**Hand-over note: linear axis for a rental fleet**

I visited a firm that rents automation equipment by the week. They want a single-axis robot: a servo-driven linear axis that lies flat on a machine bed and carries the customer's tool. Customers treat the units roughly and seldom read the manual.

- Volume: 600 a year. Mid-priced.
- Stroke 1,000 mm, payload 40 kg, 1,000 mm/s, reached within 0.4 s. The load's centre may lie 200 mm from the middle of the tool face, in any direction.
- Repeatability ±0.05 mm.
- Room: 1,700 mm long with its sockets, 150 mm wide, 300 mm high. Tool face at most 130 mm above the bed. At most 30 kg, for two people to lift.
- Their controllers drive a 200 W, 200 V AC servo motor with absolute encoder and no brake. Their leads end in M12 plugs: S-coded for power, 8-pin A-coded for the encoder.
- Their tool plates have M6 holes in two rows 124 mm apart, at 65, 90 and 115 mm each side of the middle, and 6 mm dowels at 40 mm.
- Their beds have M8 bolts in two rows 104 mm apart. The spacing along the rows varies.
- If power fails at full speed with full load, the axis may run into its end and must work afterwards.
- People lean on it: 150 N on top must leave no bend. Fingers must stay out of the drive.
- Indoors, with dust and falling chips, no splashing. 10,000 running hours between overhauls.
- Worn drive parts must be changeable with hand tools, with the axis still on its bed.
- Metal round the motor and sockets must be earthed.

We are machine builders who make axes to order by stroke, so tooling must serve other strokes too. Money for moulds is short, and one fitter builds each axis.

---

**1. What the loads are**

- Starting: 40 kg of load, about 3 kg of carriage and turning parts that count as 3 kg need 46 × 2.5 = 115 N at 2.5 m/s², and I allow about 20 N for friction.
- Offset load: 392 N at 200 mm is 78 N m.
- Running into the end: ½ × 43 × 1² = 21.5 J, about 23 J with the turning parts. This case sizes the guides and both end structures.

**2. Belt or screw**

A 20 mm ball screw with 20 mm lead would turn at 3,000 rpm. With a 17 mm core and 1,300 mm between bearings it whips near 1,900 rpm. A 40 mm lead brings it to 1,500 rpm, about the usual 80% limit, with nothing left for longer strokes. A belt has no such limit, and another stroke only changes its length. I take HTD 5M, 25 mm wide, polyurethane with steel cords.

**3. Where the motor goes**

Gearhead and motor are 144 mm long together, 179 mm with the output shaft. Laid across, they break the 150 mm width. Laid lengthwise they fit, but need a bevel stage. Standing upright they end at 267 mm, or 272 mm with their cover, and use a plain planetary gearhead. The drive shaft is then upright too, and the belt runs on edge in a channel between the rails, which keeps the tool face low.

Right behind the drive-end bumpers, the motor cover would begin 153 mm from the carriage's middle at the end of the stroke, and a low load centred 200 mm that way would hit it. Motor and drive shaft therefore stand 180 mm farther out. The drive housing is 294 mm long and reaches from the cover bracket, which holds those bumpers, to the rear plate.

**4. Ratio and thrust**

- A 21-tooth pulley moves 105 mm a turn. Through 5 to 1, top speed is 2,857 rpm at the motor.
- Thrust is 0.64 N m × 2π × 5 / 0.105 m × 0.9 = 172 N rated and 514 N peak. Rated thrust covers the 135 N needed.
- Without a gearhead, rated thrust is 34 N. At 10 to 1 the motor would need 5,714 rpm.
- Motor peak torque gives 9.6 N m at the gearhead, which is rated 25 N m. The jaw coupling is rated 12.5 N m.
- Gearhead backlash of 5 arcmin is 105 × 5 / 21,600 = 0.024 mm of travel. The coupling is a backlash-free type.

**5. Belt tension and its ends**

Each strand is set to 570 N, above the 514 N peak, so neither goes slack. A pulley then sees up to about 1,600 N. Each belt end is clamped over eight teeth to a holder in a T-slot under the carriage. One holder rests against a pin. An M6 screw draws the other along its slots, by up to 14 mm. Both pulley axes can therefore stay fixed.

**6. Guides for an offset load**

Two size 15 rails lie 78 mm apart, with four blocks 150 mm apart along the travel. Offset sideways, the load puts 78.4 / 0.078 / 2 = 503 N on a block. Offset on a diagonal, it puts up to 567 N there, about 670 N with the weight. One rail would have to take that moment across its own 15 mm.

The crash is worse. About 6 kN acts on a load centre 235 mm above the bumpers: 1,400 N m, or 4.7 kN a block. With the load centre 45° to one side, lift and side force on a block add up to about 6.4 kN, against a rating of 11.4 kN. If one M4 rail screw takes the whole lift of 4.7 kN, that is 4,700 / 8.8 = 535 MPa, so these screws are class 12.9 and use the full 10 mm of thread.

**7. A cover that people lean on**

The cover is fixed, and the carriage reaches round it with two 12 mm wings that form the tool face at 117 mm. Bellows would tear in rental use, and their folds take length at each end.

The cover spans 1,294 mm. Its turned-in edges and two ribs give a second moment of about 4,500 mm⁴. A push of 150 N at mid-span gives about 100 MPa and 22 mm of sag, and it springs back. Acetal pads on the carriage, 1 mm under the ribs, hold it up where the carriage stands.

The sides stay open for the wings. Steel guards stand before both pulley nips.

**8. Ends that take a crash**

Two polyurethane bumpers at each end, 20 mm across and 32 mm long, enter a 22 mm recess in the carriage, so they add little length. I estimate 9 mm of crush and 6.5 kN. There is 10 mm of room at the drive end and 13.8 mm at the idler end. The cover bracket stands free above the housing's deck: the push, 11.5 mm above the deck, bends its 8 mm plate with about 60 MPa and pulls each of its two M5 screws with 2.8 kN.

**9. Frame and end blocks**

The base is one extrusion, 136 × 71 mm, with rail seats, belt channel and two T-slots for M8 square nuts, which suit any bolt spacing. In steel the same section, about 2,400 mm², would weigh 31 kg by itself.

The idler block and drive housing stand on the same milled seats, each on a round pin and a diamond pin. The drive shaft runs in a 6202 below and a 6203 above. The 40 mm upper seat lets the 38 mm pulley flange through, so the shaft drops in complete.

**10. Power, encoder and earth**

No cable moves. Two leads run from the motor to M12 sockets in a fixed rear plate, so the motor cover lifts off without wires. An earth wire goes to a bare spot on the base. Serrated screws bond housing, rear plate and motor cover.

**How it is made**

- Base, top cover, carriage, motor cover, both end blocks and belt holders: 6063-T6 extrusions, sawn and machined. The dies serve every stroke. They ask for a constant section, with machining stock where a face must be true.
- Cover post, cover bracket, clamp plates: 6061-T6, milled. Gearhead mount: 6061-T6, turned.
- Drive shaft and idler pin: C45, turned, the shaft also ground. Idler spacer and collars: free-cutting steel.
- Rear plate, guards, pads: flat laser-cut blanks.
- End cap and lid: ABS, in moulds that open straight. The lid's side holes are drilled afterwards, which saves moving cores.
- Bought: rails and blocks, motor, gearhead, coupling, belt, pulleys, bearings, bumpers, connectors.

**How it goes together**

1. Screw the first rail against its shoulder and set the second parallel. Slide on the blocks and press in the pins.
2. Fit the drive housing, then drop in the finished shaft. Fit the idler block with its pulley.
3. Fit the carriage. Feed the belt round, clamp its ends and slide in the holders. Bolt down the one at the pin, tension the belt until the return strand rings at 22 Hz, then bolt down the other.
4. Fit gearhead and mount, motor, rear plate and earth wire.
5. Fit guards, post, bracket, bumpers, covers, end cap and lid.

For a new belt, the customer's tool plate, top cover, end cap and rear plate come off and the base stays bolted down. The tension screw needs a long hexagon key.

**Check against the brief**

Three changes named below are not yet in the model: the interlocked guard, the cover post's dowels and the brush strips.

- Stroke and speed: met, 1,000 mm and 1,000 mm/s at 2,857 of the motor's 3,000 rpm.
- Time to speed: met, (172 − 20) / 46 = 3.3 m/s², so 0.3 s at rated thrust.
- Payload and offset: met for loads that reach up to 118 mm past their centre. The guides carry them, with about 670 N on the worst block at rest, against 11.4 kN. At the drive end of the stroke the motor cover begins 333 mm from the carriage's middle. Even after 5 mm of overrun and 10 mm of crush it is 318 mm away, which leaves 318 − 200 = 118 mm. A longer low load would hit it, so the buyer must be asked whether such loads occur.
- Repeatability: to be tested. Backlash alone takes 0.024 mm.
- Size: met for the axis without its guard, 1,694 × 136 × 272 mm with sockets, in 1,700 × 150 × 300 mm. Tool face: met, 117 of 130 mm.
- Mass: for the axis without its guard, estimated 28 kg, to be weighed. Only 2 kg are left for the guard, so it must lift off separately.
- Motor, plugs, tool plate and bed: met, with 200 W, 200 V, absolute encoder and no brake; M12 S-coded and 8-pin A-coded; M6 and dowel holes at their spacings in rows 124 mm apart; T-slots 104 mm apart.
- Crash: to be tested. Only 1 mm of crush is left at the drive end. If the motor still pushes at its peak, it adds about 5 J, which the bumpers may not take. Before release, the maker's force curve must show that 10 mm is enough; otherwise longer bumpers are needed. The cover post will slip within its screw holes: two M6 screws at about 10 kN each hold 0.15 × 20 = 3 kN of the 6.5 kN. It needs dowels into the idler block.
- Leaning: met for a push on the middle line, about 100 MPa against a yield strength of 170 MPa; a push on one edge or on the ABS lid is to be tested. A carriage that arrives under a pressed-down cover will hit it, as there is only 3.5 mm between them. The guard asked for in the next point must also keep people off the cover while the carriage runs.
- Fingers: missed in part. The nips are guarded, but the side slots are 22.5 mm high, and fingers can reach the running belt and the moving carriage. No axis may be released without a guard round its whole travel, interlocked through the controller's emergency stop so that the motor runs only while it is closed. It outgrows the allowed room in length, width and height, which the buyer must agree to, as well as confirm that the controllers can take a lead from its switch; its distance must be worked out so that the carriage stops before a hand gets there.
- Chips and dust: missed in part. The cover keeps chips that fall from above off the rails, but 6 mm gaps beside it let them gather next to the rails; brush strips must close these. Fine chips can creep through the 1 mm slot between the housing's deck and the motor cover, but the gearhead mount closes off bearing and coupling there. Dust can enter at the sides; the blocks have end seals, and their life in dust is to be tested.
- 10,000 hours: to be tested. Idler bearings of about 4.6 kN give (4,600 / 570)³ × 10⁶ / (500 × 60) = 17,500 h at the set tension. Belt wear is unknown. The lives of guides, shaft bearings and gearhead, the greasing interval and the motor's heat under its cover are still to be worked out.
- Drive parts changed on the bed: to be tried on the first unit. Pulleys with pressed-on bearings or shaft must be changed as complete units.
- Earthing: provided; bond resistance to be tested.
- Price, moulds and the fitter's hours at 600 a year: not costed.

design.py (build123d, millimetres) builds the pieces and their assembly, and ends with product, the parts list, where each made piece names the folder of its shop programs. Its other words: bodies: what moves as one, the first standing still; joins: how the copies of a body hold; joints: a tree, each at 0 in the pose drawn; flexible: thin and springy; stops: copies that meet at the end of a range; couples: gears, screws, belts and cables; cables: drawn only; order: each copy with the way it comes from, and how far; show: about six seconds of the product at work; stands: false if it is held, hung or bolted down; mounted: what a wall, door or bench holds; in_place: wound, tied or threaded where it sits; carries: the load of its use; yearly: how many are made in a year; spec: the ratings, loads, sizes and flows of such a product; drives: what moves each axis; tools: tool points with their payload; unit: two parts of one bought reducer or screw. Part 1 of 2:

FILE: design.py
"""Belt-driven single-axis robot: 1000 mm stroke, 40 kg, 200 W servo motor standing upright."""

import math
from typing import NamedTuple

from build123d import *


SIDES = (-1, 1)
UP, DOWN, FRONT, REAR, NEAR, FAR = (0, 0, 1), (0, 0, -1), (-1, 0, 0), (1, 0, 0), (0, -1, 0), (0, 1, 0)
STANDING, HANGING = (Align.CENTER, Align.CENTER, Align.MIN), (Align.CENTER, Align.CENTER, Align.MAX)
PITCH = {2: 0.4, 3: 0.5, 4: 0.7, 5: 0.8, 6: 1.0}  # metric coarse threads
CORE = {2: 1.6, 3: 2.5, 4: 3.3, 5: 4.2, 6: 5.0}  # tap drills
CLEAR = {2: 2.4, 3: 3.4, 4: 4.5, 5: 5.5, 6: 6.6}  # clearance holes
CAP_HEAD = {2: (3.8, 1.5), 4: (7, 3), 5: (8.5, 4), 6: (10, 5)}  # ISO 4762: head, key
COUNTERBORE = {4: 7.5, 5: 9.5, 6: 11}
SINK = {3: 6.8, 4: 9.0}  # countersinks for ISO 10642
WASHER = {4: (9, 0.8), 5: (10, 1), 6: (12, 1.6)}  # ISO 7089: outside, thickness
LEAD_IN, RING_EDGE = 0.5, 0.3  # chamfers on seats, spigots and shaft ends, and on rings

# Axis
STROKE = 1000
OVERRUN = 5  # from each end of the stroke to its bumper
STROKE_START = 230  # middle of the carriage at the idler end
CARRIAGE_X = 830

# Base
FRONT_X, REAR_X = 4, 1677  # seats of the end cap and the rear plate
SAW_GAP = 0.5  # base and top cover end short of what is screwed on
BASE_X0, BASE_X1 = FRONT_X + SAW_GAP, REAR_X - SAW_GAP
BASE_W, BASE_H, BASE_WALL, BASE_EDGE = 136, 71, 4, 1.5
LIP_Y, LIP_T = 60, 4  # the walls' inturned top
CHANNEL_Y, CHANNEL_FLOOR = 29.5, 5  # belt channel
SEAT_Z, SEAT_Y, SEAT_T, SEAT_RELIEF = 45, 59, 10, 1  # rail seats
SHOULDER_H = 3  # the far rail's reference edge
CELL_WALL = 4.5  # round the hollow under each seat
TSLOT_Y = 52
TSLOT_MOUTH, TSLOT_LIP, TSLOT_W, TSLOT_TOP = 8.5, 3.5, 14, 11  # for DIN 557 M8 square nuts
FOOT_Y = 52  # screws of the idler block and the drive housing

# Guides: profile rail 15 with standard blocks
RAIL_X, RAIL_Y, RAIL_L, RAIL_W, RAIL_H, RAIL_WAIST = 734, 39, 1260, 15, 15, 11
RAIL_PITCH, RAIL_SCREWS, RAIL_HEAD, RAIL_SINK = 60, 21, 7.5, 5.3
BLOCK_TOP, BLOCK_GAP, BLOCK_W, BLOCK_L, BLOCK_STEEL, BLOCK_HOLES, BLOCK_THREAD = 28, 4.3, 34, 61.4, 39.4, 26, 5
BLOCK_X, NIPPLE_Z, NIPPLE_THREAD = 75, 22, 4
BLOCK_TAPS = [(i * BLOCK_HOLES / 2, j * BLOCK_HOLES / 2) for j in SIDES for i in SIDES]
RAIL_HOLES = [(RAIL_X + (k - RAIL_SCREWS // 2) * RAIL_PITCH, s * RAIL_Y) for s in SIDES for k in range(RAIL_SCREWS)]

# Carriage
CARRIAGE_L, WING_T, WING_TOP, WING_EDGE = 260, 12, 117, 0.8
CARRIAGE_Z = SEAT_Z + BLOCK_TOP
CARRIAGE_TOP = 90
WING_Y = (BASE_W - WING_T) / 2
TOOL_FIRST, TOOL_PITCH, TOOL_THREAD = 65, 25, 12  # M6 for the user's tool plate
TOOL_DOWEL_X, DOWEL_D, DOWEL_DEPTH = 40, 6, 9  # for ISO 8734 dowels, 6 H7
BLOCK_SCREW_SINK = 5
DATUM_Y, DATUM_H = RAIL_Y - BLOCK_W / 2, 2  # the far blocks' reference edge
TRACK_Y, TRACK_RIB_Y, TRACK_LIP_Y, TRACK_Z0, TRACK_Z1 = 18, 21, 14.5, 65, 67.5  # a T-slot under the deck carries the belt holders
RECESS_L, RECESS_W, RECESS_R = 22, 76, 9  # room for the bumpers in each end of the deck
TOOL_HOLES = [(e * (TOOL_FIRST + k * TOOL_PITCH), s * WING_Y) for s in SIDES for e in SIDES for k in range(3)]
TOOL_DOWELS = [(e * TOOL_DOWEL_X, s * WING_Y) for s in SIDES for e in SIDES]
BLOCK_SCREWS = [(e * BLOCK_X + x, s * RAIL_Y + y) for s in SIDES for e in SIDES for x, y in BLOCK_TAPS]

# Top cover
BRACKET_X, COVER_W, COVER_TOP, COVER_EDGE_Z, COVER_T = 1375, 108, 106, 93.5, 2.5
COVER_X1 = BRACKET_X - SAW_GAP
COVER_LINES, COVER_FALL, COVER_R, LINE_W, LINE_DEPTH = (30, 43), 1, 9, 2, 0.7
COVER_UNDER = COVER_TOP - COVER_T
RIB_Y, RIB_T, RIB_Z = 36, 3, 96
HEM_W, HEM_R = 8, 1
COVER_SCREW_Y = 24
PAD_L, PAD_W, PAD_T, PAD_SCREW_X, PAD_THREAD = 50, 16, 5, 16, 7  # pads 1 under the ribs carry the cover where it sags
PAD_SUNK = 0.5  # the screws' heads below the rubbing face
PAD_SCREWS = [(e * PAD_SCREW_X, s * RIB_Y) for s in SIDES for e in SIDES]

# End cap and rear plate
CAP_SHOULDER_Z, CAP_TOP, CAP_TOP_Y, CAP_R = 80, 107, 51, 2
CAP_WALL, CAP_BOSS, CAP_ROOT_R, DRAFT = 2.5, 10, 1, 2
NOTCH_W, NOTCH_H = 15, 11.5
CAP_SCREWS = [(s * y, z) for y, z in ((16, 14), (36, 64)) for s in SIDES]
REAR_T = 3.04  # stock sheet
REAR_SCREWS = [(s * y, z) for y, z in ((16, 12.5), (20, 60)) for s in SIDES]
TONGUE_W, TONGUE_TOP, TONGUE_R, TONGUE_GAP = 76, 112, 7, 0.5  # the rear plate carries the sockets up into a notch of the motor cover
END_THREAD = 9


def polar(r, angle):
    return r * math.cos(math.radians(angle)), r * math.sin(math.radians(angle))


# Belt: HTD 5M, polyurethane with steel cords
BELT_PITCH, BELT_W, BELT_Z = 5, 25, 35
BELT_BACK, BELT_LAND = 1.168, 0.572  # outside and inside the pitch line
BELT_TOOTH = ((0.58, 1.942), (1.069, 1.608), (1.436, 0.969), (1.8, 0))  # half a tooth: along the belt, depth below the land
LOOP_TEETH = 647  # round both pulleys, with the gap between the holders


class Pulley(NamedTuple):
    teeth: int
    flange: float

    @property
    def pitch_r(self):
        return self.teeth * BELT_PITCH / (2 * math.pi)

    @property
    def outside(self):
        return 2 * (self.pitch_r - BELT_LAND)


# Pulleys with round HTD 5M grooves; their flanges stand above the belt's back
DRIVE_PULLEY, IDLER_PULLEY = Pulley(21, 38), Pulley(24, 43)
GROOVE_DEPTH, GROOVE_MOUTH, GROOVE_FLOOR, GROOVE_R, TIP_R = 2.16, 3.25, 3.05, 1.48, 0.43
FACE_W, FLANGE_T, FLARE_W, FLARE_H = 26, 1.5, 0.8, 0.4
PULLEY_Z0, PULLEY_Z1 = BELT_Z - FACE_W / 2 - FLANGE_T, BELT_Z + FACE_W / 2 + FLANGE_T
WINDOW_Z0, WINDOW_Z1 = 19, 51  # the pulleys' room in both end blocks
REDUCTION, TRAVEL_PER_TURN = 5, DRIVE_PULLEY.teeth * BELT_PITCH  # 21 mm a motor turn
IDLER_X, SHAFT_Y = 50, -4
SHAFT_X = IDLER_X + (LOOP_TEETH - (DRIVE_PULLEY.teeth + IDLER_PULLEY.teeth) / 2) * BELT_PITCH / 2
STRAND_Y = SHAFT_Y + DRIVE_PULLEY.pitch_r  # the clamped strand runs parallel to the rails
IDLER_Y = STRAND_Y - IDLER_PULLEY.pitch_r
SHAFT_ANGLE = 90 - math.degrees((CARRIAGE_X - SHAFT_X) % BELT_PITCH / DRIVE_PULLEY.pitch_r)  # a groove over a tooth of the belt

# Belt holders
HOLDER_L, HOLDER_GAP, HOLDER_Y1, HOLDER_Z0, HOLDER_HEAD_Z = 40, 15, 20.5, 13, 56
HOLDER_X = (HOLDER_L + HOLDER_GAP) / 2
HOLDER_SIDE_PLAY, HOLDER_PLAY = 0.3, 0.5  # in the carriage's T-slot: at each side of the head, and round the lips
CLAMP_Y, CLAMP_T, CLAMP_H, BELT_BED_W, BELT_BED_DEPTH = 12.25, 9.53, 42, 25.6, 1.5  # squeezes the belt by 0.24
CLAMP_GROOVE_W, CLAMP_GROOVE_DEPTH, CLAMP_GROOVES = 3.175, 2.2, 8
CLAMP_SCREWS = [(e * 10, z) for z in (17.5, 51.5) for e in SIDES]
HOLDER_BOLTS = [(e * 12, s * 8) for s in SIDES for e in SIDES]
STOP_PIN_X, STOP_PIN_OUT = (DOWEL_D - HOLDER_GAP) / 2, 4  # the fixed holder is pushed against it, which brings its threads under the bolts
# One screw draws the belt to 570 N a strand (the return strand then rings at 22 Hz), so that neither strand goes slack at the peak thrust of 514 N.
TENSION_TRAVEL, TENSION_Z, TENSION_THREAD = 14, 62, 24

# Idler end
IDLER_BLOCK_X1, IDLER_TOP = 99, 70
IDLER_SCREWS = [(15 + 23 * k, s * FOOT_Y) for s in SIDES for k in range(4)]
IDLER_SCREW_SINK = 3.5  # the carriage's end passes over their heads
IDLER_DOWELS = [(IDLER_X, s * FOOT_Y) for s in SIDES]
END_BLOCK_W, FOOT_IN, FOOT_EDGE, WEB_Y0, WEB_Y1 = 117.5, 46, 2, 17, 28.5  # both end blocks
IDLER_FLOOR_Z, IDLER_NOSE_Y, IDLER_DECK_Z = 9, -26, 58
IDLER_BEARING = (10, 26, 8)  # 6000-2RS with C3 clearance, part of which the tight seat takes up
IDLER_SEAT_D = IDLER_BEARING[1] - 0.025  # P7, as the outer rings turn and warm aluminium grows away from them
IDLER_SPACER_L, IDLER_LIP_D, COLLAR_D, COLLAR_L = 6, 23, 13, 4.75  # 0.5 of play in the extruded window
PIN_PLAY, PIN_HEAD_D, PIN_HEAD_H, PIN_SCREW_R, PIN_THREAD = 0.02, 22, 2, 8, 6  # a screw through its head keeps the pin in and from turning
# Each end has a pair of bumpers with no metal in their faces, which stop the full load from top speed.
BUMPER_D, BUMPER_H, BUMPER_PLATE_T, BUMPER_THREAD, BUMPER_STUD, BUMPER_Y, BUMPER_Z = 20, 32, 2, 5, 7, 20, 81.5
BUMPER_HOLES = [(s * BUMPER_Y, BUMPER_Z) for s in SIDES]
POST_T, POST_W, POST_SCREW_Y, POST_SINK = 19, 62, 11, 6.5  # carries the cover
POST_X = STROKE_START - CARRIAGE_L / 2 + RECESS_L - OVERRUN - BUMPER_H - POST_T / 2

# Cover bracket
BRACKET_T, BRACKET_SHOULDER_Z, BRACKET_TOP, BRACKET_TOP_Y = 8, 99, 110, 51
LEDGE_L, LEDGE_T, BRACKET_THREAD = 12, 10, 12
BRACKET_SCREWS = [(s * 20, 56.5) for s in SIDES]  # the belt guards have the same pattern
COVER_SCREWS = [(x, s * COVER_SCREW_Y) for x in (POST_X, BRACKET_X - LEDGE_L / 2) for s in SIDES]

# Belt guards, which keep fingers from the nips of both pulleys
GUARD_T, GUARD_W, GUARD_Z0, GUARD_Z1, GUARD_SLIT, GUARD_SLIT_TOP = 1.52, 56, 7, 63, 8, 49.5

# Motor cover and lid
HOUSING_X0 = BRACKET_X + BRACKET_T
TOWER_X0 = HOUSING_X0 + 180  # so far out, the motor cover clears low loads that overhang the carriage
TOWER_L, TOWER_W, TOWER_TOP, TOWER_R = 116, 124, 272, 7
TOWER_X = TOWER_X0 + TOWER_L / 2
TOWER_WALL = 3
TOWER_NOTCH = (TONGUE_W + 2 * TONGUE_GAP, TONGUE_TOP + TONGUE_GAP - BASE_H, TONGUE_R + TONGUE_GAP)  # width, height, corner
TOWER_SCREW_X, TOWER_SCREW_Z, TOWER_SCREW_HOLE = 28, 77.5, 5
LID_T, LID_EDGE = 3, 1.5
LID_SCREW_X, LID_SCREW_Z = 26, 249
LID_SCREWS = [(s * LID_SCREW_X, s) for s in SIDES]  # along, and which wall
LID_LIP_T, LID_LIP_H, LID_LIP_GAP, LID_LIP_SHORT = 1.6, 3, 0.6, 14
LID_TAB_W, LID_TAB_T, LID_TAB_H, LID_TAB_DRAFT = 18, 2, 27, 0.5  # the screws' ends pass through these tabs
TOWER_H = TOWER_TOP - LID_T - BASE_H

# Drive housing
DECK_Z, HOUSING_FLOOR_Z, CHEEK_Y, CHEEK_TOP, CHEEK_L = 70, 6, 50, 84, 76
HOUSING_SCREWS = [(x, s * FOOT_Y) for s in SIDES for x in (HOUSING_X0 + 8, TOWER_X0 + 8, REAR_X - 8)]
HOUSING_SCREW_SINK = 8
HOUSING_DOWELS = [(TOWER_X, s * FOOT_Y) for s in SIDES]
BASE_DOWELS = IDLER_DOWELS + HOUSING_DOWELS
DOWEL_L, DOWEL_GRIP, DOWEL_SLIP = 16, 0.02, 0.02
DIAMOND_D, DIAMOND_LAND, DIAMOND_W = 5.99, 1, 4.4  # each end block has one round pin and one diamond pin, which takes up 0.08 in their pitch
EARTH_SCREW, EARTH_SLOT_W = (REAR_X - 30, 37.5), 15  # on a bare spot of the base, reached through a slot in the deck

# Drive shaft
LOW_BEARING, HIGH_BEARING = (15, 35, 11), (17, 40, 12)  # 6202 and 6203: the pulley passes through the upper seat
LOW_BEARING_Z, HIGH_BEARING_TOP = WINDOW_Z0 - LOW_BEARING[2], WINDOW_Z1 + HIGH_BEARING[2]
END_PLAY, RING_CLEAR_D, CENTRE_DEPTH = 0.2, 30, 2.5
LOW_JOURNAL_D, HIGH_JOURNAL_D, SHOULDER_D = LOW_BEARING[0] + 0.01, HIGH_BEARING[0] + 0.01, 21
PULLEY_BORE, PULLEY_GRIP, PULLEY_SEAT_Z = 16, 0.03, PULLEY_Z0 + 0.5  # H7 on s6
KEY_W, KEY_DEPTH, HUB_KEYWAY, PULLEY_KEY_L, COUPLING_KEY_L = 5, 3, 2.3, 20, 10  # DIN 6885 A

# Jaw coupling with clamp hubs
COUPLING_D, COUPLING_BORE, HUB_L, HUB_PLAY, SPIDER_L, SPIDER_PIP, SPIDER_LEG, SPIDER_HUB_D, SPIDER_BORE = 32, 14, 13, 0.01, 11, 1, 6, 17, 10
SLIT_W, SLIT_SCREW_R, SLIT_SCREW_SEAT = 1.2, 10.5, 3.5  # the gearhead's input collar has the same
COUPLING_Z = HIGH_BEARING_TOP + 0.5
SHAFT_TOP = COUPLING_Z + HUB_L
STUB_D, PULLEY_SEAT_D = COUPLING_BORE - HUB_PLAY, PULLEY_BORE + PULLEY_GRIP
COUPLING_TOP = SHAFT_TOP + SPIDER_L + HUB_L
KEYS = [(PULLEY_BORE, BELT_Z, PULLEY_KEY_L), (COUPLING_BORE, COUPLING_Z + 1 + COUPLING_KEY_L / 2, COUPLING_KEY_L)]  # shaft, middle, length

# Planetary gearhead 60: spigot 40, M5 on a circle of 52, shaft 14 x 35
GEAR_D, GEAR_L, GEAR_ADAPTER_Z, GEAR_SPIGOT_D, GEAR_SPIGOT_H, GEAR_PCD, GEAR_THREAD, GEAR_SHAFT_L, GEAR_KEY_L = 60, 72, 44, 40, 3, 52, 10, 35, 25
CARRIER_D, CARRIER_Z0, CARRIER_Z1, SUN_D, INPUT_D, INPUT_Z0, INPUT_COLLAR_Z, INPUT_ROOM_D, ACCESS_D = 40, 8, 28, 12, 24, 38, 54, 36, 8
GEAR_Z = COUPLING_TOP - HUB_L + GEAR_SHAFT_L
GEAR_HOLES = [polar(GEAR_PCD / 2, a) for a in (45, 135, 225, 315)]

# Gearhead mount: its spigot centres in the upper bearing's seat and keeps that bearing down
MOUNT_D, MOUNT_BORE, MOUNT_FOOT_D, MOUNT_FOOT_T, MOUNT_PCD, MOUNT_THREAD, MOUNT_PLAY, MOUNT_RECESS, GEAR_SCREW_SINK = 64, 35, 86, 10, 76, 12, 0.02, 4, 10
MOUNT_SCREWS = [polar(MOUNT_PCD / 2, a) for a in (0, 90, 180, 270)]

# Servo motor: 60 flange, spigot 50, holes on a circle of 70, shaft 14 x 30
MOTOR_W, MOTOR_FLANGE_T, MOTOR_L, ENCODER_L, SPIGOT_D, SPIGOT_H, MOTOR_PCD = 60, 7, 52, 20, 50, 3, 70
MOTOR_SHAFT_D, MOTOR_SHAFT_L, ROTOR_D, ROTOR_L = 14, 30, 28, 32
MOTOR_Z = GEAR_Z + GEAR_L
MOTOR_HOLES = [polar(MOTOR_PCD / 2, a) for a in (45, 135, 225, 315)]
MOTOR_TORQUE, MOTOR_PEAK, EFFICIENCY = 0.64, 1.91, 0.9
THRUST_PER_NM = 2000 * math.pi * REDUCTION / TRAVEL_PER_TURN * EFFICIENCY


class Lead(NamedTuple):
    d: float
    outlet_y: float  # its plug on the motor: from the axis, above the flange, length
    outlet_z: float
    plug_l: float
    socket_y: float  # its M12 socket, from here on
    ring: int  # pins on the circle
    middle: int
    circle: float
    pin: float
    earth_ahead: float  # by so much the first pin makes before the others


# Two leads, each from a keyed plug on the motor to a keyed socket in the rear plate
POWER = Lead(d=6, outlet_y=10, outlet_z=32, plug_l=20, socket_y=20, ring=4, middle=0, circle=5.6, pin=1.5, earth_ahead=1.5)
SIGNAL = Lead(d=5, outlet_y=-4, outlet_z=61, plug_l=16, socket_y=-20, ring=7, middle=1, circle=5.5, pin=0.8, earth_ahead=0)
OUTLET_H, PLUG_W, PLUG_H, PLUG_NOSE_L, PLUG_NOSE_W, PLUG_GLAND_L, PLUG_SCREW_INSET, PLUG_THREAD = 4, 16, 12, 7, 10, 8, 2.5, 5
SOCKET_Z, SOCKET_THREAD, SOCKET_THREAD_PITCH, SOCKET_THREAD_L, SOCKET_FLAT, SOCKET_PLAY = 92, 16, 1.5, 7.5, 7, 0.1  # a flat in the hole keeps it from turning
SOCKET_AF, SOCKET_NUT_T, SOCKET_TAIL, SOCKET_MOUTH_D, SOCKET_BORE, SOCKET_L, SOCKET_PIN_L = 19, 3, 7, 12, 9.4, 17, 14
TERMINAL_D, TERMINAL_BORE, TERMINAL_T, TERMINAL_NECK, TERMINAL_L, BARREL_D, BARREL_L = 8, 4.3, 0.75, 7, 17, 3.3, 4.8
TERMINAL_Z = SEAT_Z + WASHER[4][1]


def facing(way, points):
    """A place at each point whose z looks that way: out of a hole, or from a screw's shank to its head."""
    return [Plane(origin=p, z_dir=way).location for p in points]


def at_height(z, points, dx=0, dy=0):
    return [(x + dx, y + dy, z) for x, y in points]


def on_end(x, points):
    return [(x, y, z) for y, z in points]


def both_sides(half):
    """An outline that is symmetric about its upright middle."""
    return [*half, *[(-y, z) for y, z in reversed(half)]]


def tapped(size, depth):
    """A blind thread at each place, drilled three pitches deeper."""
    Cylinder(size / 2, depth, align=HANGING, mode=Mode.SUBTRACT)
    Cylinder(CORE[size] / 2, depth + 3 * PITCH[size], align=HANGING, mode=Mode.SUBTRACT)


def drilled(d, depth):
    Cylinder(d / 2, depth, align=HANGING, mode=Mode.SUBTRACT)


def lead_in(d):
    Cone(d / 2, d / 2 + LEAD_IN, LEAD_IN, align=HANGING, mode=Mode.SUBTRACT)


def dowel_hole(d):
    drilled(d, DOWEL_DEPTH)
    drilled(DOWEL_D - 0.2, DOWEL_DEPTH + 2)
    lead_in(d)


def half_section(outline):
    """A turned piece's section from (diameter, z) corners."""
    with BuildSketch(Plane.XZ) as section:
        Polygon(*[(d / 2, z) for d, z in outline], align=None)
    return section.sketch


def keyway(bore, z, length):
    """A hub's keyway on +x."""
    with Locations((0, 0, z)):
        Box(bore / 2 + HUB_KEYWAY, KEY_W, length, align=(Align.MIN, Align.CENTER, Align.MIN), mode=Mode.SUBTRACT)


# ---------------------------------------------------------------- frame


def base_section(stock=0):
    """The extrusion; stock lies on the rail seats and the shoulder."""
    side, inner = BASE_W / 2, BASE_W / 2 - BASE_WALL
    boss_y, boss_z = TSLOT_Y - TSLOT_W / 2 - BASE_WALL, TSLOT_TOP + BASE_WALL
    with BuildSketch() as section:
        Polygon(*both_sides([(side, 0), (side, BASE_H - BASE_EDGE), (side - BASE_EDGE, BASE_H), (LIP_Y, BASE_H), (LIP_Y, BASE_H - LIP_T),
                             (inner, BASE_H - 2 * LIP_T), (inner, SEAT_Z - SEAT_RELIEF), (SEAT_Y, SEAT_Z - SEAT_RELIEF), (SEAT_Y, SEAT_Z + stock),
                             (CHANNEL_Y, SEAT_Z + stock), (CHANNEL_Y, CHANNEL_FLOOR)]), align=None)
        fillet([v for v in section.vertices() if abs(v.Y - CHANNEL_FLOOR) < 0.01 or v.Y < 0.01], 1)
        fillet([v for v in section.vertices() if abs(abs(v.X) - LIP_Y) < 0.01], 0.5)
        with Locations((CHANNEL_Y, SEAT_Z)):
            Rectangle(RAIL_Y - RAIL_W / 2 - CHANNEL_Y + stock, SHOULDER_H, align=(Align.MIN, Align.MIN))
        with BuildSketch(mode=Mode.PRIVATE) as hollows:
            Polygon((CHANNEL_Y + CELL_WALL, CELL_WALL), (boss_y, CELL_WALL), (boss_y, boss_z), (inner, boss_z), (inner, SEAT_Z - SEAT_T),
                    (CHANNEL_Y + CELL_WALL, SEAT_Z - SEAT_T), align=None)
            fillet(hollows.vertices(), 2)
            with Locations((TSLOT_Y, (TSLOT_LIP + TSLOT_TOP) / 2)):
                RectangleRounded(TSLOT_W, TSLOT_TOP - TSLOT_LIP, 0.5)
            with Locations((TSLOT_Y, 0)):
                Rectangle(TSLOT_MOUTH, TSLOT_TOP)
            mirror(about=Plane.YZ)
        add(hollows.sketch, mode=Mode.SUBTRACT)
    return section.sketch


def make_base():
    with BuildPart() as base:
        extrude(Plane.YZ.offset(BASE_X0) * base_section(), amount=BASE_X1 - BASE_X0, dir=REAR)
        for size, holes in ((4, [*RAIL_HOLES, EARTH_SCREW]), (5, IDLER_SCREWS), (6, HOUSING_SCREWS)):
            with Locations(*at_height(SEAT_Z, holes)):
                drilled(size, SEAT_T)
        with Locations(*at_height(SEAT_Z, BASE_DOWELS)):
            drilled(DOWEL_D - DOWEL_GRIP, SEAT_T)
            lead_in(DOWEL_D - DOWEL_GRIP)
    return base.part


def cover_section():
    with BuildSketch() as section:
        for inset, mode in ((0, Mode.ADD), (COVER_T, Mode.SUBTRACT)):
            side, top = COVER_W / 2 - inset, COVER_TOP - inset
            with BuildSketch(mode=mode) as arch:
                Polygon(*both_sides([(side, COVER_EDGE_Z), (side, top - 2 * COVER_FALL), (COVER_LINES[0], top)]), align=None)
                fillet(arch.vertices().group_by(Axis.Y)[1], COVER_R - inset)
        with Locations(*[(s * RIB_Y, RIB_Z) for s in SIDES]):
            Rectangle(RIB_T, COVER_UNDER - RIB_Z, align=(Align.CENTER, Align.MIN))
        with Locations(*[(s * (COVER_W - HEM_W - HEM_R) / 2, COVER_EDGE_Z) for s in SIDES]):
            Rectangle(HEM_W - HEM_R, COVER_T, align=(Align.CENTER, Align.MIN))
        fillet([v for v in section.vertices() if v.Y < RIB_Z + 0.01 and not COVER_W / 2 - 2 * COVER_T < abs(v.X) < COVER_W / 2 - 0.01], HEM_R)
        with Locations(*[(s * y, COVER_TOP - k * COVER_FALL - LINE_DEPTH + LINE_W / 2) for k, y in enumerate(COVER_LINES) for s in SIDES]):
            Circle(LINE_W / 2, mode=Mode.SUBTRACT)
    return section.sketch


def make_top_cover():
    with BuildPart() as cover:
        extrude(Plane.YZ.offset(BASE_X0) * cover_section(), amount=COVER_X1 - BASE_X0, dir=REAR)
        with Locations(*at_height(COVER_TOP, COVER_SCREWS)):
            Hole(CLEAR[4] / 2)
    return cover.part


def end_outline(upper):
    """The base's outline with the mouths of its T-slots left free, and these corners above."""
    with BuildSketch() as outline:
        Polygon(*both_sides([(TSLOT_Y - NOTCH_W / 2, 0), (TSLOT_Y - NOTCH_W / 2, NOTCH_H), (TSLOT_Y + NOTCH_W / 2, NOTCH_H),
                             (TSLOT_Y + NOTCH_W / 2, 0), (BASE_W / 2, 0), *upper]), align=None)
        fillet(outline.vertices(), CAP_R)
    return outline.sketch


def make_end_cap():
    """Its rim lies on z = 0 and its face looks up."""
    with BuildPart() as cap:
        extrude(end_outline([(BASE_W / 2, CAP_SHOULDER_Z), (CAP_TOP_Y, CAP_TOP)]), amount=FRONT_X, dir=UP)
        draft(cap.faces().filter_by(Axis.Z, reverse=True), Plane.XY, DRAFT)
        with BuildSketch() as pocket:
            half, side, step = NOTCH_W / 2 + CAP_WALL, BASE_W / 2 - CAP_WALL, NOTCH_H + CAP_WALL
            Polygon(*both_sides([(TSLOT_Y - half, CAP_WALL), (TSLOT_Y - half, step), (TSLOT_Y + half, step), (TSLOT_Y + half, CAP_WALL), (side, CAP_WALL),
                                 (side, CAP_SHOULDER_Z - 1), (CAP_TOP_Y - 1.5, CAP_TOP - CAP_WALL)]), align=None)
            fillet(pocket.vertices(), 1.5)
            with Locations(*CAP_SCREWS):
                Circle(CAP_BOSS / 2, mode=Mode.SUBTRACT)
        extrude(amount=FRONT_X - CAP_WALL, mode=Mode.SUBTRACT)
        fillet(cap.faces().filter_by(Axis.Z).group_by(Axis.Z)[1].edges(), CAP_ROOT_R)
        with Locations(*at_height(FRONT_X, CAP_SCREWS)):
            CounterSinkHole(CLEAR[4] / 2, SINK[4] / 2, counter_sink_angle=90)
    return cap.part


def socket_section(play=0):
    """A socket's panel thread with its flat."""
    with BuildSketch() as section:
        Circle(SOCKET_THREAD / 2 + play)
        with Locations((0, -SOCKET_FLAT - play)):
            Rectangle(SOCKET_THREAD, SOCKET_THREAD, align=(Align.CENTER, Align.MAX), mode=Mode.SUBTRACT)
    return section.sketch


def make_rear_plate():
    with BuildPart() as plate:
        with BuildSketch():
            add(end_outline([(BASE_W / 2, BASE_H)]))
            with Locations((0, BASE_H)):
                RectangleRounded(TONGUE_W, 2 * (TONGUE_TOP - BASE_H), TONGUE_R)
            with Locations(*[(lead.socket_y, SOCKET_Z) for lead in (POWER, SIGNAL)]):
                add(socket_section(SOCKET_PLAY), mode=Mode.SUBTRACT)
        extrude(amount=REAR_T, dir=UP)
        with Locations(*at_height(REAR_T, REAR_SCREWS)):
            Hole(CLEAR[4] / 2)
    return plate.part


# ---------------------------------------------------------------- carriage


def carriage_section(stock=0):
    """The extrusion; stock lies on the seats of the guide blocks, on the reference edge and on the wings."""
    side, inner, top = BASE_W / 2, BASE_W / 2 - WING_T, WING_TOP + stock
    with BuildSketch() as section:
        Polygon(*both_sides([(TRACK_Y, CARRIAGE_Z), (TRACK_Y, TRACK_Z1), (TRACK_LIP_Y, TRACK_Z1), (TRACK_LIP_Y, TRACK_Z0), (TRACK_RIB_Y, TRACK_Z0),
                             (TRACK_RIB_Y, CARRIAGE_Z - stock), (side - WING_EDGE - stock, CARRIAGE_Z - stock), (side, CARRIAGE_Z + WING_EDGE),
                             (side, WING_TOP - WING_EDGE), (side - WING_EDGE - stock, top), (inner + WING_EDGE + stock, top), (inner, WING_TOP - WING_EDGE),
                             (inner, CARRIAGE_TOP)]), align=None)
        fillet([v for v in section.vertices() if abs(v.Y - CARRIAGE_TOP) < 0.01], 1)
        fillet([v for v in section.vertices() if v.Y < TRACK_Z1 + 0.01 or abs(abs(v.X) - TRACK_Y) < 0.01], 0.5)
        with Locations((TRACK_RIB_Y, CARRIAGE_Z)):
            Rectangle(DATUM_Y - TRACK_RIB_Y + stock, DATUM_H, align=(Align.MIN, Align.MAX))
    return section.sketch


def recesses():
    with BuildSketch() as outline:
        with GridLocations(CARRIAGE_L, 0, 2, 1):
            RectangleRounded(2 * RECESS_L, RECESS_W, RECESS_R)
    return outline.sketch


def make_carriage():
    with BuildPart() as carriage:
        extrude(Plane.YZ * carriage_section(), amount=CARRIAGE_L / 2, both=True)
        extrude(recesses(), amount=CARRIAGE_TOP, dir=UP, mode=Mode.SUBTRACT)
        with Locations(*facing(DOWN, [(STOP_PIN_X, 0, CARRIAGE_Z)])):
            Hole((DOWEL_D - DOWEL_GRIP) / 2)
            lead_in(DOWEL_D - DOWEL_GRIP)
        with Locations(*at_height(WING_TOP, TOOL_HOLES)):
            tapped(6, TOOL_THREAD)
        with Locations(*at_height(WING_TOP, TOOL_DOWELS)):
            dowel_hole(DOWEL_D)
        with Locations(*at_height(CARRIAGE_TOP, BLOCK_SCREWS)):
            CounterBoreHole(CLEAR[4] / 2, RAIL_HEAD / 2, BLOCK_SCREW_SINK)
        with Locations(*at_height(CARRIAGE_TOP, HOLDER_BOLTS, -HOLDER_X)):
            Hole(CLEAR[5] / 2)
        with BuildSketch(Plane.XY.offset(CARRIAGE_Z)):  # the tension holder slides in these slots
            with Locations(*[(x + HOLDER_X, y) for x, y in HOLDER_BOLTS]):
                SlotCenterToCenter(TENSION_TRAVEL, CLEAR[5])
        extrude(amount=CARRIAGE_TOP - CARRIAGE_Z, mode=Mode.SUBTRACT)
        with Locations(*at_height(CARRIAGE_TOP, PAD_SCREWS)):
            tapped(3, PAD_THREAD)
    return carriage.part


def make_cover_pad():
    with BuildPart() as pad:
        with BuildSketch():
            RectangleRounded(PAD_L, PAD_W, 3)
        extrude(amount=PAD_T)
        with Locations(*[(e * PAD_SCREW_X, 0, PAD_T) for e in SIDES]):
            CounterSinkHole(CLEAR[3] / 2, SINK[3] / 2 + PAD_SUNK, counter_sink_angle=90)
    return pad.part


def holder_section():
    """The extrusion: a T-head that hangs in the carriage, and a leg with a bed for the belt's back."""
    head, neck = TRACK_Y - HOLDER_SIDE_PLAY, TRACK_LIP_Y - HOLDER_PLAY
    above, below = TRACK_Z1 + HOLDER_PLAY, TRACK_Z0 - HOLDER_PLAY
    with BuildSketch() as section:
        Polygon((HOLDER_Y1, HOLDER_Z0), (HOLDER_Y1, below), (neck, below), *both_sides([(neck, above), (head, above), (head, CARRIAGE_Z)]),
                (-neck, HOLDER_HEAD_Z), (CLAMP_Y, HOLDER_HEAD_Z), (CLAMP_Y, HOLDER_Z0), align=None)
        fillet(section.vertices(), 0.8)
        with Locations((CLAMP_Y, BELT_Z)):
            RectangleRounded(2 * BELT_BED_DEPTH, BELT_BED_W, 0.3, mode=Mode.SUBTRACT)
    return section.sketch


def holder_blank():
    with BuildPart() as holder:
        extrude(Plane.YZ * holder_section(), amount=HOLDER_L / 2, both=True)
        with Locations(*facing(FAR, [(x, HOLDER_Y1, z) for x, z in CLAMP_SCREWS])):
            drilled(4, HOLDER_Y1 - CLAMP_Y)
        with Locations(*at_height(CARRIAGE_Z, HOLDER_BOLTS)):
            drilled(5, CARRIAGE_Z - HOLDER_HEAD_Z)
    return holder.part


def make_belt_holder():
    with BuildPart() as holder:
        add(holder_blank())
        with Locations(*facing(FRONT, [(-HOLDER_L / 2, 0, TENSION_Z)])):
            Hole(CLEAR[6] / 2)
    return holder.part


def make_tension_holder():
    with BuildPart() as holder:
        add(holder_blank())
        with Locations(*facing(FRONT, [(-HOLDER_L / 2, 0, TENSION_Z)])):
            tapped(6, TENSION_THREAD)
    return holder.part


def clamp_plate_blank():
    with BuildSketch() as blank:
        with Locations((0, HOLDER_Z0 + CLAMP_H / 2)):
            RectangleRounded(HOLDER_L, CLAMP_H, 2)
    return blank.sketch


def make_clamp_plate():
    """Its toothed face lies on z = 0 and looks up; y is the height above the floor."""
    with BuildPart() as plate:
        extrude(clamp_plate_blank(), amount=CLAMP_T, dir=DOWN)
        with BuildPart(mode=Mode.PRIVATE) as groove:
            with BuildSketch():
                SlotCenterToCenter(BELT_W, CLAMP_GROOVE_W, rotation=90)
            extrude(amount=-CLAMP_GROOVE_DEPTH)
            fillet(groove.faces().sort_by(Axis.Z)[0].edges(), CLAMP_GROOVE_W / 2 - 0.03)
        with Locations((0, BELT_Z)):
            with GridLocations(BELT_PITCH, 0, CLAMP_GROOVES, 1):
                add(groove.part, mode=Mode.SUBTRACT)
        with Locations(*CLAMP_SCREWS):
            drilled(CLEAR[4], CLAMP_T)
    return plate.part


# ---------------------------------------------------------------- idler end


def idler_block_section(stock=0):
    """The extrusion: a deck on two feet, and a jaw below that holds the pin's other end. Stock lies under the feet and on the deck."""
    side, sole = END_BLOCK_W / 2, SEAT_Z - stock
    with BuildSketch() as section:
        Polygon((-side, IDLER_TOP + stock), (-side, SEAT_Z + FOOT_EDGE), (-side + FOOT_EDGE + stock, sole), (-FOOT_IN, sole), (-FOOT_IN, IDLER_DECK_Z),
                (IDLER_NOSE_Y, IDLER_DECK_Z), (IDLER_NOSE_Y, WINDOW_Z1), (WEB_Y0, WINDOW_Z1), (WEB_Y0, WINDOW_Z0), (IDLER_NOSE_Y, WINDOW_Z0),
                (IDLER_NOSE_Y, IDLER_FLOOR_Z), (WEB_Y1, IDLER_FLOOR_Z), (WEB_Y1, IDLER_DECK_Z), (FOOT_IN, IDLER_DECK_Z), (FOOT_IN, sole),
                (side - FOOT_EDGE - stock, sole), (side, SEAT_Z + FOOT_EDGE), (side, IDLER_TOP + stock), align=None)
        fillet([v for v in section.vertices() if abs(v.X) < FOOT_IN + 1 and abs(v.Y - sole) > 0.01], 2)
    return section.sketch


def make_idler_block():
    with BuildPart() as block:
        extrude(Plane.YZ.offset(FRONT_X) * idler_block_section(), amount=IDLER_BLOCK_X1 - FRONT_X, dir=REAR)
        with Locations(*at_height(IDLER_TOP, IDLER_SCREWS)):
            CounterBoreHole(CLEAR[5] / 2, COUNTERBORE[5] / 2, IDLER_SCREW_SINK)
        with Locations(*facing(DOWN, at_height(SEAT_Z, IDLER_DOWELS))):
            dowel_hole(DOWEL_D + DOWEL_SLIP)
        with Locations((IDLER_X, IDLER_Y, IDLER_TOP)):
            Hole(IDLER_BEARING[0] / 2)
            lead_in(IDLER_BEARING[0])
        with Locations((IDLER_X, IDLER_Y + PIN_SCREW_R, IDLER_TOP)):
            tapped(3, PIN_THREAD)
        with Locations(*[(POST_X, s * POST_SCREW_Y, IDLER_TOP) for s in SIDES]):
            drilled(6, IDLER_TOP - WINDOW_Z1)
        with Locations(*facing(FRONT, on_end(FRONT_X, CAP_SCREWS))):
            tapped(4, END_THREAD)
        with Locations(*facing(REAR, on_end(IDLER_BLOCK_X1, BRACKET_SCREWS))):
            tapped(5, BRACKET_THREAD)
    return block.part


def make_belt_guard():
    """It lies on z = 0; y is the height above the floor. The belt's strands pass in a slit and beside the near edge."""
    near, far = (SHAFT_Y + s * DRIVE_PULLEY.outside / 2 for s in SIDES)
    with BuildPart() as guard:
        with BuildSketch() as outline:
            with Locations((0, GUARD_Z0)):
                Rectangle(GUARD_W, GUARD_Z1 - GUARD_Z0, align=(Align.CENTER, Align.MIN))
            with Locations((far, GUARD_SLIT_TOP)):
                Rectangle(GUARD_SLIT, GUARD_SLIT_TOP, align=(Align.CENTER, Align.MAX), mode=Mode.SUBTRACT)
            with Locations((near + GUARD_SLIT / 2, GUARD_SLIT_TOP)):
                Rectangle(GUARD_W, GUARD_SLIT_TOP, align=(Align.MAX, Align.MAX), mode=Mode.SUBTRACT)
            fillet(outline.vertices(), 2)
        extrude(amount=GUARD_T)
        with Locations(*BRACKET_SCREWS):
            Hole(CLEAR[5] / 2)
    return guard.part


IDLER_BEARINGS_Z = (BELT_Z - IDLER_SPACER_L / 2 - IDLER_BEARING[2], BELT_Z + IDLER_SPACER_L / 2)


def ring(outside, bore, length, edge=0):
    with BuildPart() as part:
        Cylinder(outside / 2, length, align=STANDING)
        if edge:
            chamfer(part.edges().filter_by(GeomType.CIRCLE), edge)
        Hole(bore / 2)
    return part.part


COLLAR_BORE = IDLER_BEARING[0] + 0.1


def make_idler_spacer():
    return ring(COLLAR_D, COLLAR_BORE, IDLER_SPACER_L, RING_EDGE)


def make_idler_collar():
    return ring(COLLAR_D, COLLAR_BORE, COLLAR_L, RING_EDGE)


PIN_D = IDLER_BEARING[0] - PIN_PLAY


def make_idler_pin():
    c, top = LEAD_IN, IDLER_TOP + PIN_HEAD_H
    with BuildPart() as pin:
        revolve(half_section([(0, IDLER_FLOOR_Z), (PIN_D - 2 * c, IDLER_FLOOR_Z), (PIN_D, IDLER_FLOOR_Z + c), (PIN_D, IDLER_TOP), (PIN_HEAD_D, IDLER_TOP),
                              (PIN_HEAD_D, top - RING_EDGE), (PIN_HEAD_D - 2 * RING_EDGE, top), (0, top)]), Axis.Z)
        with Locations((PIN_SCREW_R, 0, top)):
            Hole(CLEAR[3] / 2)
    return pin.part


def make_cover_post():
    height = COVER_UNDER - IDLER_TOP
    with BuildPart() as post:
        Box(POST_T, POST_W, height, align=STANDING)
        with Locations(*[(0, s * POST_SCREW_Y, height) for s in SIDES]):
            CounterBoreHole(CLEAR[6] / 2, COUNTERBORE[6] / 2, POST_SINK)
        with Locations(*[(0, s * COVER_SCREW_Y, height) for s in SIDES]):
            tapped(4, END_THREAD)
        with Locations(*facing(REAR, [(POST_T / 2, y, z - IDLER_TOP) for y, z in BUMPER_HOLES])):
            tapped(BUMPER_THREAD, END_THREAD)
    return post.part


# ---------------------------------------------------------------- drive end


def housing_section(stock=0):
    """The extrusion: a deck with two cheeks for the motor cover, and a jaw below for the lower bearing. Stock lies under the feet, on the deck and outside the cheeks."""
    side, sole, deck = END_BLOCK_W / 2, SEAT_Z - stock, DECK_Z + stock
    with BuildSketch() as section:
        Polygon((-side, CHEEK_TOP), (-side, SEAT_Z + FOOT_EDGE), (-side + FOOT_EDGE + stock, sole), (-FOOT_IN, sole), (-FOOT_IN, WINDOW_Z1),
                (WEB_Y0, WINDOW_Z1), (WEB_Y0, WINDOW_Z0), (-WEB_Y1, WINDOW_Z0), (-WEB_Y1, HOUSING_FLOOR_Z), (WEB_Y1, HOUSING_FLOOR_Z),
                (WEB_Y1, WINDOW_Z1), (FOOT_IN, WINDOW_Z1), (FOOT_IN, sole), (side - FOOT_EDGE - stock, sole), (side, SEAT_Z + FOOT_EDGE),
                (side, CHEEK_TOP), (CHEEK_Y, CHEEK_TOP), (CHEEK_Y, deck), (-CHEEK_Y, deck), (-CHEEK_Y, CHEEK_TOP), align=None)
        fillet([v for v in section.vertices() if abs(v.X) < FOOT_IN + 1 and abs(v.Y - sole) > 0.01], 1)
        chamfer(section.vertices().group_by(Axis.Y)[-1], 1)
        if stock:
            with Locations(*[(s * side, DECK_Z) for s in SIDES]):
                Rectangle(2 * stock, CHEEK_TOP - 1 - DECK_Z, align=(Align.CENTER, Align.MIN))
    return section.sketch


def make_drive_housing():
    with BuildPart() as housing:
        extrude(Plane.YZ.offset(HOUSING_X0) * housing_section(), amount=REAR_X - HOUSING_X0, dir=REAR)
        with BuildSketch(Plane.XY.offset(DECK_Z)):  # the cheeks stand only inside the motor cover and end short of its corners
            with Locations((TOWER_X, 0)):
                Rectangle(2 * (TOWER_X - HOUSING_X0), TOWER_W)
                Rectangle(CHEEK_L, TOWER_W, mode=Mode.SUBTRACT)
        extrude(amount=CHEEK_TOP - DECK_Z, mode=Mode.SUBTRACT)
        with BuildSketch(Plane.XY.offset(DECK_Z)):
            SlotCenterPoint((REAR_X, EARTH_SCREW[1]), EARTH_SCREW, EARTH_SLOT_W)
        extrude(amount=WINDOW_Z1 - DECK_Z, mode=Mode.SUBTRACT)
        with Locations((SHAFT_X, SHAFT_Y, DECK_Z)):
            drilled(HIGH_BEARING[1], DECK_Z - WINDOW_Z1)
            lead_in(HIGH_BEARING[1])
        with Locations((SHAFT_X, SHAFT_Y, WINDOW_Z0)):
            drilled(LOW_BEARING[1], LOW_BEARING[2] + END_PLAY)
            lead_in(LOW_BEARING[1])
            Hole(RING_CLEAR_D / 2)
        with Locations(*at_height(DECK_Z, MOUNT_SCREWS, SHAFT_X, SHAFT_Y)):
            tapped(5, MOUNT_THREAD)
        with Locations(*at_height(DECK_Z, HOUSING_SCREWS)):
            CounterBoreHole(CLEAR[6] / 2, COUNTERBORE[6] / 2, HOUSING_SCREW_SINK)
        with Locations(*facing(DOWN, at_height(SEAT_Z, HOUSING_DOWELS))):
            dowel_hole(DOWEL_D + DOWEL_SLIP)
        with Locations(*facing(FRONT, on_end(HOUSING_X0, BRACKET_SCREWS))):
            tapped(5, BRACKET_THREAD)
        with Locations(*facing(REAR, on_end(REAR_X, REAR_SCREWS))):
            tapped(4, END_THREAD)
        with Locations(*facing(FAR, [(TOWER_X + e * TOWER_SCREW_X, 0, TOWER_SCREW_Z) for e in SIDES])):
            Hole(2)
    return housing.part


def shaft_outline(stock=0):
    """(diameter, z) corners from below; stock lies on the four ground diameters."""
    c = LEAD_IN
    low, seat, high, stub = (d + 2 * stock for d in (LOW_JOURNAL_D, PULLEY_SEAT_D, HIGH_JOURNAL_D, STUB_D))
    return [(LOW_JOURNAL_D - 2 * c, LOW_BEARING_Z), (low, LOW_BEARING_Z + c + stock), (low, PULLEY_SEAT_Z + 2 * stock), (seat, PULLEY_SEAT_Z + 2 * c + 2 * stock),
            (seat, PULLEY_Z1), (SHOULDER_D, PULLEY_Z1), (SHOULDER_D, WINDOW_Z1), (high, WINDOW_Z1), (high, COUPLING_Z - c - stock),
            (HIGH_JOURNAL_D - 2 * c, COUPLING_Z), (stub, COUPLING_Z), (stub, SHAFT_TOP - c - stock), (STUB_D - 2 * c, SHAFT_TOP)]


def make_drive_shaft():
    with BuildPart() as shaft:
        revolve(half_section([(0, LOW_BEARING_Z), *shaft_outline(), (0, SHAFT_TOP)]), Axis.Z)
        with Locations((0, 0, SHAFT_TOP), *facing(DOWN, [(0, 0, LOW_BEARING_Z)])):  # centres for grinding
            Cone(0, CENTRE_DEPTH * math.tan(math.radians(30)), CENTRE_DEPTH, align=HANGING, mode=Mode.SUBTRACT)
        for d, z, length in KEYS:
            with BuildSketch(Plane.YZ.offset(d / 2 - KEY_DEPTH)):
                with Locations((0, z)):
                    SlotOverall(length, KEY_W, rotation=90)
            extrude(amount=KEY_W, mode=Mode.SUBTRACT)
    return shaft.part


def mount_outline():
    """(diameter, z) corners of the outside, from below."""
    c, spigot, foot_top = LEAD_IN, HIGH_BEARING[1] - MOUNT_PLAY, DECK_Z + MOUNT_FOOT_T
    return [(spigot - 2 * c, HIGH_BEARING_TOP), (spigot, HIGH_BEARING_TOP + c), (spigot, DECK_Z), (MOUNT_FOOT_D - 2 * c, DECK_Z), (MOUNT_FOOT_D, DECK_Z + c),
            (MOUNT_FOOT_D, foot_top - c), (MOUNT_FOOT_D - 2 * c, foot_top), (MOUNT_D, foot_top), (MOUNT_D, GEAR_Z - c), (MOUNT_D - 2 * c, GEAR_Z)]


def make_gearhead_mount():
    with BuildPart() as mount:
        revolve(half_section([(MOUNT_BORE, HIGH_BEARING_TOP), *mount_outline(), (MOUNT_BORE, GEAR_Z)]), Axis.Z)
        with Locations((0, 0, GEAR_Z)):  # H7, for the gearhead's h7 spigot
            drilled(GEAR_SPIGOT_D, MOUNT_RECESS)
            lead_in(GEAR_SPIGOT_D)
        with Locations(*MOUNT_SCREWS):
            Hole(CLEAR[5] / 2)
        with Locations(*facing(DOWN, at_height(DECK_Z, GEAR_HOLES))):
            CounterBoreHole(CLEAR[5] / 2, COUNTERBORE[5] / 2, GEAR_SCREW_SINK)
    return mount.part


def bracket_outline():
    with BuildSketch() as outline:
        Polygon(*both_sides([(END_BLOCK_W / 2, WINDOW_Z1), (END_BLOCK_W / 2, BRACKET_SHOULDER_Z), (BRACKET_TOP_Y, BRACKET_TOP)]), align=None)
        fillet(outline.vertices(), CAP_R)
    return outline.sketch


def make_cover_bracket():
    """Its front face lies on x = 0."""
    with BuildPart() as bracket:
        extrude(Plane.YZ * bracket_outline(), amount=BRACKET_T, dir=REAR)
        with BuildSketch(Plane.YZ):
            with Locations((0, COVER_UNDER - LEDGE_T / 2)):
                Rectangle(POST_W, LEDGE_T)
        extrude(amount=-LEDGE_L)
        with Locations(*facing(FRONT, on_end(0, BRACKET_SCREWS))):
            drilled(CLEAR[5], BRACKET_T)
        with Locations(*facing(FRONT, on_end(0, BUMPER_HOLES))):
            drilled(BUMPER_THREAD, BRACKET_T)
        with Locations(*[(-LEDGE_L / 2, s * COVER_SCREW_Y, COVER_UNDER) for s in SIDES]):
            drilled(4, LEDGE_T)
    return bracket.part


def tower_section():
    with BuildSketch() as section:
        RectangleRounded(TOWER_L, TOWER_W, TOWER_R)
        RectangleRounded(TOWER_L - 2 * TOWER_WALL, TOWER_W - 2 * TOWER_WALL, TOWER_R - TOWER_WALL, mode=Mode.SUBTRACT)
    return section.sketch


def make_motor_cover():
    width, height, corner = TOWER_NOTCH
    with BuildPart() as cover:
        extrude(tower_section(), amount=TOWER_H, dir=UP)
        with BuildSketch(Plane.YZ.offset(TOWER_L / 2)):
            RectangleRounded(width, 2 * height, corner)
        extrude(amount=-TOWER_WALL, mode=Mode.SUBTRACT)
        with Locations(*facing(FAR, [(e * TOWER_SCREW_X, 0, TOWER_SCREW_Z - BASE_H) for e in SIDES])):
            Hole(TOWER_SCREW_HOLE / 2)
        for x, s in LID_SCREWS:
            with Locations(*facing((0, s, 0), [(x, s * TOWER_W / 2, LID_SCREW_Z - BASE_H)])):
                drilled(4, TOWER_WALL)
    return cover.part


LID_TAB_Y, LID_HOLE_Z = TOWER_W / 2 - TOWER_WALL - LID_LIP_GAP, LID_SCREW_Z - TOWER_TOP + LID_T


def lid_moulding():
    inset = TOWER_WALL + LID_LIP_GAP + LID_LIP_T / 2
    with BuildPart() as lid:
        with BuildSketch():
            RectangleRounded(TOWER_L, TOWER_W, TOWER_R)
        extrude(amount=LID_T, taper=DRAFT)
        fillet(lid.faces().sort_by(Axis.Z)[-1].edges(), LID_EDGE)
        with BuildSketch():  # lips that centre it in the motor cover
            with GridLocations(TOWER_L - 2 * inset, 0, 2, 1):
                RectangleRounded(LID_LIP_T, TOWER_W - 2 * LID_LIP_SHORT, 0.5)
            with Locations(*[(-x, s * (TOWER_W / 2 - inset)) for x, s in LID_SCREWS]):
                RectangleRounded(TOWER_L - 2 * (LID_LIP_SHORT + LID_SCREW_X), LID_LIP_T, 0.5)
        extrude(amount=-LID_LIP_H, taper=DRAFT)
        with BuildSketch():
            with Locations(*[(x, s * (LID_TAB_Y - LID_TAB_T / 2)) for x, s in LID_SCREWS]):
                RectangleRounded(LID_TAB_W, LID_TAB_T, 0.6)
        extrude(amount=-LID_TAB_H, taper=LID_TAB_DRAFT)
        fillet([edge for root in lid.faces().sort_by(SortBy.AREA)[-1].inner_wires() for edge in root.edges()], LID_LIP_GAP)
    return lid.part


def make_lid():
    with BuildPart() as lid:
        add(lid_moulding())
        for x, s in LID_SCREWS:
            with Locations(*facing((0, s, 0), [(x, s * LID_TAB_Y, LID_HOLE_Z)])):
                drilled(CLEAR[4], LID_TAB_T)
    return lid.part


# ---------------------------------------------------------------- bought units


def rail_section(play=0):
    w, n, h = RAIL_W / 2 + play, RAIL_WAIST / 2 + play, RAIL_H
    with BuildSketch(Plane.YZ) as section:
        Polygon(*both_sides([(w, -play), (w, 0.45 * h), (n, 0.58 * h), (n, 0.68 * h), (w, 0.8 * h), (w, 0.95 * h + play), (w - 0.05 * h, h + play)]), align=None)
    return section.sketch


def make_rail():
    with BuildPart() as rail:
        extrude(rail_section(), amount=RAIL_L / 2, both=True)
        with Locations((0, 0, RAIL_H)):
            with GridLocations(RAIL_PITCH, 0, RAIL_SCREWS, 1):
                CounterBoreHole(CLEAR[4] / 2, RAIL_HEAD / 2, RAIL_SINK)
    return rail.part

def make_guide_block():
    with BuildPart() as block:
        with Locations((0, 0, BLOCK_TOP)):
            Box(BLOCK_STEEL, BLOCK_W, BLOCK_TOP - BLOCK_GAP, align=HANGING)
        chamfer(block.edges().filter_by(Axis.X).group_by(Axis.Z)[-1], 0.6)
        extrude(rail_section(0.05), amount=BLOCK_L, both=True, mode=Mode.SUBTRACT)
        with Locations(*at_height(BLOCK_TOP, BLOCK_TAPS)):
            drilled(4, BLOCK_THREAD)
    return block.part


def make_block_end_caps():
    """Ball returns with their lubricators and end seals."""
    with BuildPart() as caps:
        with Locations((0, 0, BLOCK_GAP)):
            Box(BLOCK_L - 3, BLOCK_W - 1, BLOCK_TOP - BLOCK_GAP - 1.2, align=STANDING)
            Box(BLOCK_L, BLOCK_W - 2, BLOCK_TOP - BLOCK_GAP - 2, align=STANDING)
            Box(BLOCK_STEEL, BLOCK_W, BLOCK_TOP, align=STANDING, mode=Mode.SUBTRACT)
        extrude(rail_section(0.15), amount=BLOCK_L, both=True, mode=Mode.SUBTRACT)
        with Locations(*facing(REAR, [(BLOCK_L / 2, 0, NIPPLE_Z)])):
            drilled(4, NIPPLE_THREAD + 2)
    return caps.part


def make_grease_nipple():
    with BuildPart() as nipple:
        with BuildSketch():
            RegularPolygon(3, 6, major_radius=False)
        extrude(amount=2)
        revolve(half_section([(0, -NIPPLE_THREAD), (4, -NIPPLE_THREAD), (4, 2), (3.4, 2), (3.4, 3.5), (5, 4.5), (3.4, 6.5), (0, 6.5)]), Axis.Z)
    return nipple.part


def make_main_belt():
    """An open length that ends at the holders, from the idler's axis; drawn closed across the gap between them"""
    run, step = SHAFT_X - IDLER_X, SHAFT_Y - IDLER_Y
    slant = 2 * math.atan(step / run)  # of the return strand
    # Clockwise from the top of the drive pulley. For each pulley: middle, pitch radius, the angle at which the belt arrives, and its wrap
    pulleys = [((run, step), DRIVE_PULLEY.pitch_r, math.pi / 2, math.pi - slant), ((0, 0), IDLER_PULLEY.pitch_r, slant - math.pi / 2, math.pi + slant)]
    length = sum(r * wrap + run for _, r, _, wrap in pulleys)

    def point(s, h):  # s along the pitch line, h outside it
        s %= length
        for (x, y), r, arrives, wrap in pulleys:
            if s <= r * wrap + run + 1e-9:
                a, straight = arrives - min(s / r, wrap), max(s - r * wrap, 0)
                return x + (r + h) * math.cos(a) + straight * math.sin(a), y + (r + h) * math.sin(a) - straight * math.cos(a)
            s -= r * wrap + run

    tooth = both_sides([(u, -BELT_LAND - depth) for u, depth in reversed(BELT_TOOTH)])[::-1]
    with BuildPart() as belt:
        with BuildLine() as back:
            start = 0
            for _, r, _, wrap in pulleys:
                ThreePointArc(*[point(start + k * r * wrap / 2, BELT_BACK) for k in range(3)])
                Line(point(start + r * wrap, BELT_BACK), point(start + r * wrap + run, BELT_BACK))
                start += r * wrap + run
        teeth = Wire.make_polygon([point(CARRIAGE_X - SHAFT_X + k * length / LOOP_TEETH + u, h) for k in range(LOOP_TEETH) for u, h in tooth])
        extrude(Face(back.wire(), [teeth]).moved(Pos(0, 0, -BELT_W / 2)), amount=BELT_W, dir=UP)
    return belt.part


def timing_pulley(pulley):
    """Teeth and flanges; a groove lies on +x."""
    r, rim = pulley.outside / 2, pulley.flange
    with BuildSketch() as groove:
        Polygon((0.3, GROOVE_MOUTH / 2), (-GROOVE_DEPTH, GROOVE_FLOOR / 2), (-GROOVE_DEPTH, -GROOVE_FLOOR / 2), (0.3, -GROOVE_MOUTH / 2), align=None)
        fillet(groove.vertices().group_by(Axis.X)[0], GROOVE_R)
    with BuildPart() as part:
        with BuildSketch(Plane.XY.offset(BELT_Z)) as teeth:
            Circle(r)
            with PolarLocations(r, pulley.teeth):
                add(groove.sketch, mode=Mode.SUBTRACT)
            fillet([v for v in teeth.vertices() if math.hypot(v.X, v.Y) > r - 0.01], TIP_R)
        extrude(amount=FACE_W / 2, both=True)
        for s in SIDES:
            face = BELT_Z + s * FACE_W / 2
            revolve(half_section([(0, face), (rim - 2 * FLARE_W, face), (rim, face + s * FLARE_H), (rim, face + s * FLANGE_T), (0, face + s * FLANGE_T)]), Axis.Z)
    return part.part


def make_drive_pulley():
    with BuildPart() as pulley:
        add(timing_pulley(DRIVE_PULLEY))
        Hole(PULLEY_BORE / 2)
        with Locations((0, 0, PULLEY_Z1), *facing(DOWN, [(0, 0, PULLEY_Z0)])):
            lead_in(PULLEY_BORE)
        keyway(PULLEY_BORE, PULLEY_Z0, PULLEY_Z1 - PULLEY_Z0)
    return pulley.part


def make_idler_pulley():
    with BuildPart() as pulley:
        add(timing_pulley(IDLER_PULLEY))
        Hole(IDLER_LIP_D / 2)
        with Locations((0, 0, PULLEY_Z1), *facing(DOWN, [(0, 0, PULLEY_Z0)])):
            drilled(IDLER_SEAT_D, PULLEY_Z1 - IDLER_BEARINGS_Z[1])
            lead_in(IDLER_SEAT_D)
    return pulley.part


def slit_screw(z):
    """The seat of the screw that draws a clamp hub shut; its head looks to -y."""
    return facing(NEAR, [(-SLIT_SCREW_R, -SLIT_SCREW_SEAT, z)])[0]
